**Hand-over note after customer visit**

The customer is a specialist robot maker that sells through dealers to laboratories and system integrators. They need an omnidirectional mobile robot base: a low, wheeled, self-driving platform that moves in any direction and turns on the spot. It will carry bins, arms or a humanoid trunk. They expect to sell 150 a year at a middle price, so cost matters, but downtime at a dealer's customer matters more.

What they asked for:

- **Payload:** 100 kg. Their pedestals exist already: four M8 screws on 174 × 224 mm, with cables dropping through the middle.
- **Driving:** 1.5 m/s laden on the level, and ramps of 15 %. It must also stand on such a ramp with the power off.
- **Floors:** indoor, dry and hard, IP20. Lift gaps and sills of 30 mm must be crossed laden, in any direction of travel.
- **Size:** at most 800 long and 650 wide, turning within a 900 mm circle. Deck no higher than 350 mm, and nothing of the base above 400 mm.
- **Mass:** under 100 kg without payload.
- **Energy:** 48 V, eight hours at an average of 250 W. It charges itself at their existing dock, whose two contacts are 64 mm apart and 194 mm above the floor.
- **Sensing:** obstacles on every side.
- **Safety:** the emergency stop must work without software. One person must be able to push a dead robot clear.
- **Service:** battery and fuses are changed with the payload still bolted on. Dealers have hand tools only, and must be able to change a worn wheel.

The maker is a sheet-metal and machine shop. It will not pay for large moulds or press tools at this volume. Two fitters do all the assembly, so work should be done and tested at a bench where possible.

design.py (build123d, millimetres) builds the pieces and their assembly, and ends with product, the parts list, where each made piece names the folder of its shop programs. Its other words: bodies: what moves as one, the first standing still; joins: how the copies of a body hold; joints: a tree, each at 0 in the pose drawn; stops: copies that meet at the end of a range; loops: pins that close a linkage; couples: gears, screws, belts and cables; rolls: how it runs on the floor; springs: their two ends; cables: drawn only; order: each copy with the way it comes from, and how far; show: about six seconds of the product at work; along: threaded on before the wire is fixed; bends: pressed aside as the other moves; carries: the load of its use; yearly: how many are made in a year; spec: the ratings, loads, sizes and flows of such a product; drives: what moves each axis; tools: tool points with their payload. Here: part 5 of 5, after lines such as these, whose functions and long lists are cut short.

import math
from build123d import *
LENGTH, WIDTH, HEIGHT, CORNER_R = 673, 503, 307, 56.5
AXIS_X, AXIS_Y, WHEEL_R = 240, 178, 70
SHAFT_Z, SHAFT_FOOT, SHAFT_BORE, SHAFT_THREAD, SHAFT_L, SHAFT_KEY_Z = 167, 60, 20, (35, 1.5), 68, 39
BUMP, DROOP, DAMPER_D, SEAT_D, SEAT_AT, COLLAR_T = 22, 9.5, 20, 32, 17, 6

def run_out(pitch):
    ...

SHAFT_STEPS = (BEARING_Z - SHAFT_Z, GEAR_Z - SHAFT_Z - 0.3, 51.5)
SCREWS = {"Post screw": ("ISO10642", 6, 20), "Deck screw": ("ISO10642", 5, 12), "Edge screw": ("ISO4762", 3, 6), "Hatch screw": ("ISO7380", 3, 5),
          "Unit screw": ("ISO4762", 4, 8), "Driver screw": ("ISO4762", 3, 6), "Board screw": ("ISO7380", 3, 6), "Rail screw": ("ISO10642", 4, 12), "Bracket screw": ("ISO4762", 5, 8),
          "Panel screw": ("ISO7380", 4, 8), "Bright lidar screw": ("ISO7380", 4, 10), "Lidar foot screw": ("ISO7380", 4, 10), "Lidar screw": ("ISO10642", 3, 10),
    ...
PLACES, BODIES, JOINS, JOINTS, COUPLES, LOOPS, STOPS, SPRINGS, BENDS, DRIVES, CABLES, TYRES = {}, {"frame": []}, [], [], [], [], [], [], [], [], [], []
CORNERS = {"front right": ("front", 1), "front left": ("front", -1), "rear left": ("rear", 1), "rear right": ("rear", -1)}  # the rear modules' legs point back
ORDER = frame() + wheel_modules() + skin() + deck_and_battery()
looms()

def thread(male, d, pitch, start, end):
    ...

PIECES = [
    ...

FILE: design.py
    {piece: {"bought": name, "finish": "blackened steel"} for piece, name in (("Axle nut", "ISO4035 M16x1.5"), ("Pivot nut", "ISO7040 M8"))},
    {piece: {"bought": f"{standard} M{m}x{length}", "finish": "stainless steel" if piece in ("Bright lidar screw", "Holder screw", "Cradle screw") else "blackened steel"}
     for piece, (standard, m, length) in SCREWS.items()},
]
PIECES = {piece: entry for entries in PIECES for piece, entry in entries.items()}
PIECES["Steering shaft"]["threads"] = [thread(True, *SHAFT_THREAD, (0, 0, SHAFT_STEPS[2] + run_out(SHAFT_THREAD[1])), (0, 0, SHAFT_L))]
for piece in ("Contact screw", "Contact nut", "Contact stud", "Stud nut", "Lug washer"):  # they lie in the copper
    PIECES[piece].update(material="brass", finish="brass")
PIECES["Preload ring"]["threads"] = [thread(False, DAMPER_D, 1, (0, 0, 0), (0, 0, COLLAR_T))]

SPIN = math.degrees(math.atan2(AXIS_X, AXIS_Y))


def steer(angle, spin=0):
    """All four wheels at one angle, or tangent to a circle round the robot's middle."""
    return {f"{corner} steer": round(angle + spin * hand * SPIN, 1) for corner, (_, hand) in CORNERS.items()}


product = {
    "name": "Omnidirectional mobile robot base",
    "yearly": 150,
    "pieces": PIECES,
    "bodies": BODIES,
    "joins": JOINS,
    "joints": JOINTS,
    "stops": STOPS,
    "loops": LOOPS,
    "couples": COUPLES,
    "springs": SPRINGS,
    "bends": BENDS,
    "drives": DRIVES,
    "rolls": {"along": [1, 0, 0], "wheels": TYRES},  # it rolls whichever way its wheels are steered
    "tools": [{"on": "Deck-1", "at": [0, 0, HEIGHT], "payload_kg": 100}],
    "carries": [{"on": ["Deck-1"], "newtons": 1000}],
    # Supply rails
    #   48 V battery (42 to 54.7 V, 55 Ah, 42 A): floating socket, two 6 mm2 leads, fuse block (40 A). Most draw: drivers 4 x 7.5 A, payload outlet 5 A, logic 4 A = 39 A.
    #   Charge, 25 A: charge port and dock contacts, each by an ideal diode that leaves them dead when no charger is on, to the fuse block's 30 A fuse.
    #   48 V motor bus, 35 A: fuse block, power board, out to the contactor and back; four 15 A fuses, each to one servo driver; a 7.5 A fuse to the 5 A payload outlet;
    #     a 5 A fuse to the braking chopper, which conducts only while the drivers feed back. All ten blade fuses are changed through the left hatch.
    #   48 V logic, 4 A: ahead of the contactor, by the power board's 10 A fuse and the main switch; feeds the converter and the board's three regulators.
    #   24 V, 7 A of the converter's 10, all by the electronic fuse, whose channels limit and open singly: computer 3 A; network switch 1 A; each lidar 1 A; the logic and limit
    #     sensors of each end's two drivers 1 A (black); safety relay and through its contact the contactor coil 1 A; the four brakes (0.75 A each) 4 A, ahead of their 6 A contact.
    #   24 V release, 3 A, only while the release button is held: from the release converter to the drivers' release inputs (red), which reach the brakes by a diode, with or without
    #     logic. It draws on the pack by the fuse block's 5 A fuse, ahead of main switch, converter and relay; on the release battery, which charges from
    #     that line behind a diode and feeds it when the pack is flat; or on any 24 to 58 V supply at the rescue port.
    #   5 V, 0.5 A, from the power board: controller, inertial unit and four sonars. 12 V and 5 V, 0.5 A each, from two short-circuit-proof regulators of their own: payload terminal.
    # Each corner's driver (15 A rated, 30 A peak a channel; CAN from the controller, terminated in the last driver at each end)
    #   Its draw from the bus is limited to 7.5 A; both motors at rated torque and full speed take 5.7 A. The currents below are the windings', and peak torque comes at low speed.
    #   channel A: hub motor (4.5 A rated, 11 A peak), Hall board, wheel encoder and brake, by one twelve-core torsion cable from the wheel plug through steering shaft and head to the
    #     axle plug: 3 x 0.75 mm2, 2 x 0.25 for the brake and 7 x 0.08, rated for 180 degrees a metre, and for bends of 7.5 diameters moving and 4 fixed.
    #   channel B: steering servo (4 A rated, 12 A peak) by the orange cable, its absolute encoder by the green one, each with a plug at both ends.
    #   inputs: home sensor and two limit sensors, one three-core grey lead each, with their 24 V. There is no fan.
    # Stop circuit: both contacts of the stop button, the stop port and the release button's NC contact, in series, to the safety relay (yellow). With no delay and no software,
    #   its contacts open both torque-off channels of every driver, the brakes' supply and the contactor coil: the brakes close, nothing steers, and the payload outlet goes dead.
    #   The brakes close on any loss of power too.
    #   The contactor's mirror contact lies in the reset loop, so a welded contact bars the restart. The relay's signal contact tells the controller and the payload terminal.
    #   The release button opens this loop before it frees the brakes, so the robot can be pushed but never driven by it; they close again when it is let go.
    # Signals: lidars, computer and network port on the switch, which puts no power on any port; camera, USB port and antennas on the computer; inertial unit, sonars, mode and pause buttons, the pack's
    #   management board (charge, temperature, alarms) and the diode module's charger contact, which bars driving, on the controller. Its RS-485 pair has TVS arrays at the plugs.
    "cables": CABLES,
    "order": ORDER,
    "show": [{"move": {"roll": 400}, "seconds": 1.5}, {"move": steer(0, 1), "seconds": 0.8}, {"move": steer(90), "seconds": 0.9}, {"move": steer(-90), "seconds": 1.2},
             {"move": steer(0), "seconds": 0.7}, {"move": {"roll": 0}, "seconds": 1.5}],
    "spec": {"grams": 85000, "size": [LENGTH, WIDTH, None], "volts": 48, "watts": 250, "run_hours": 8, "ip": 20},
}
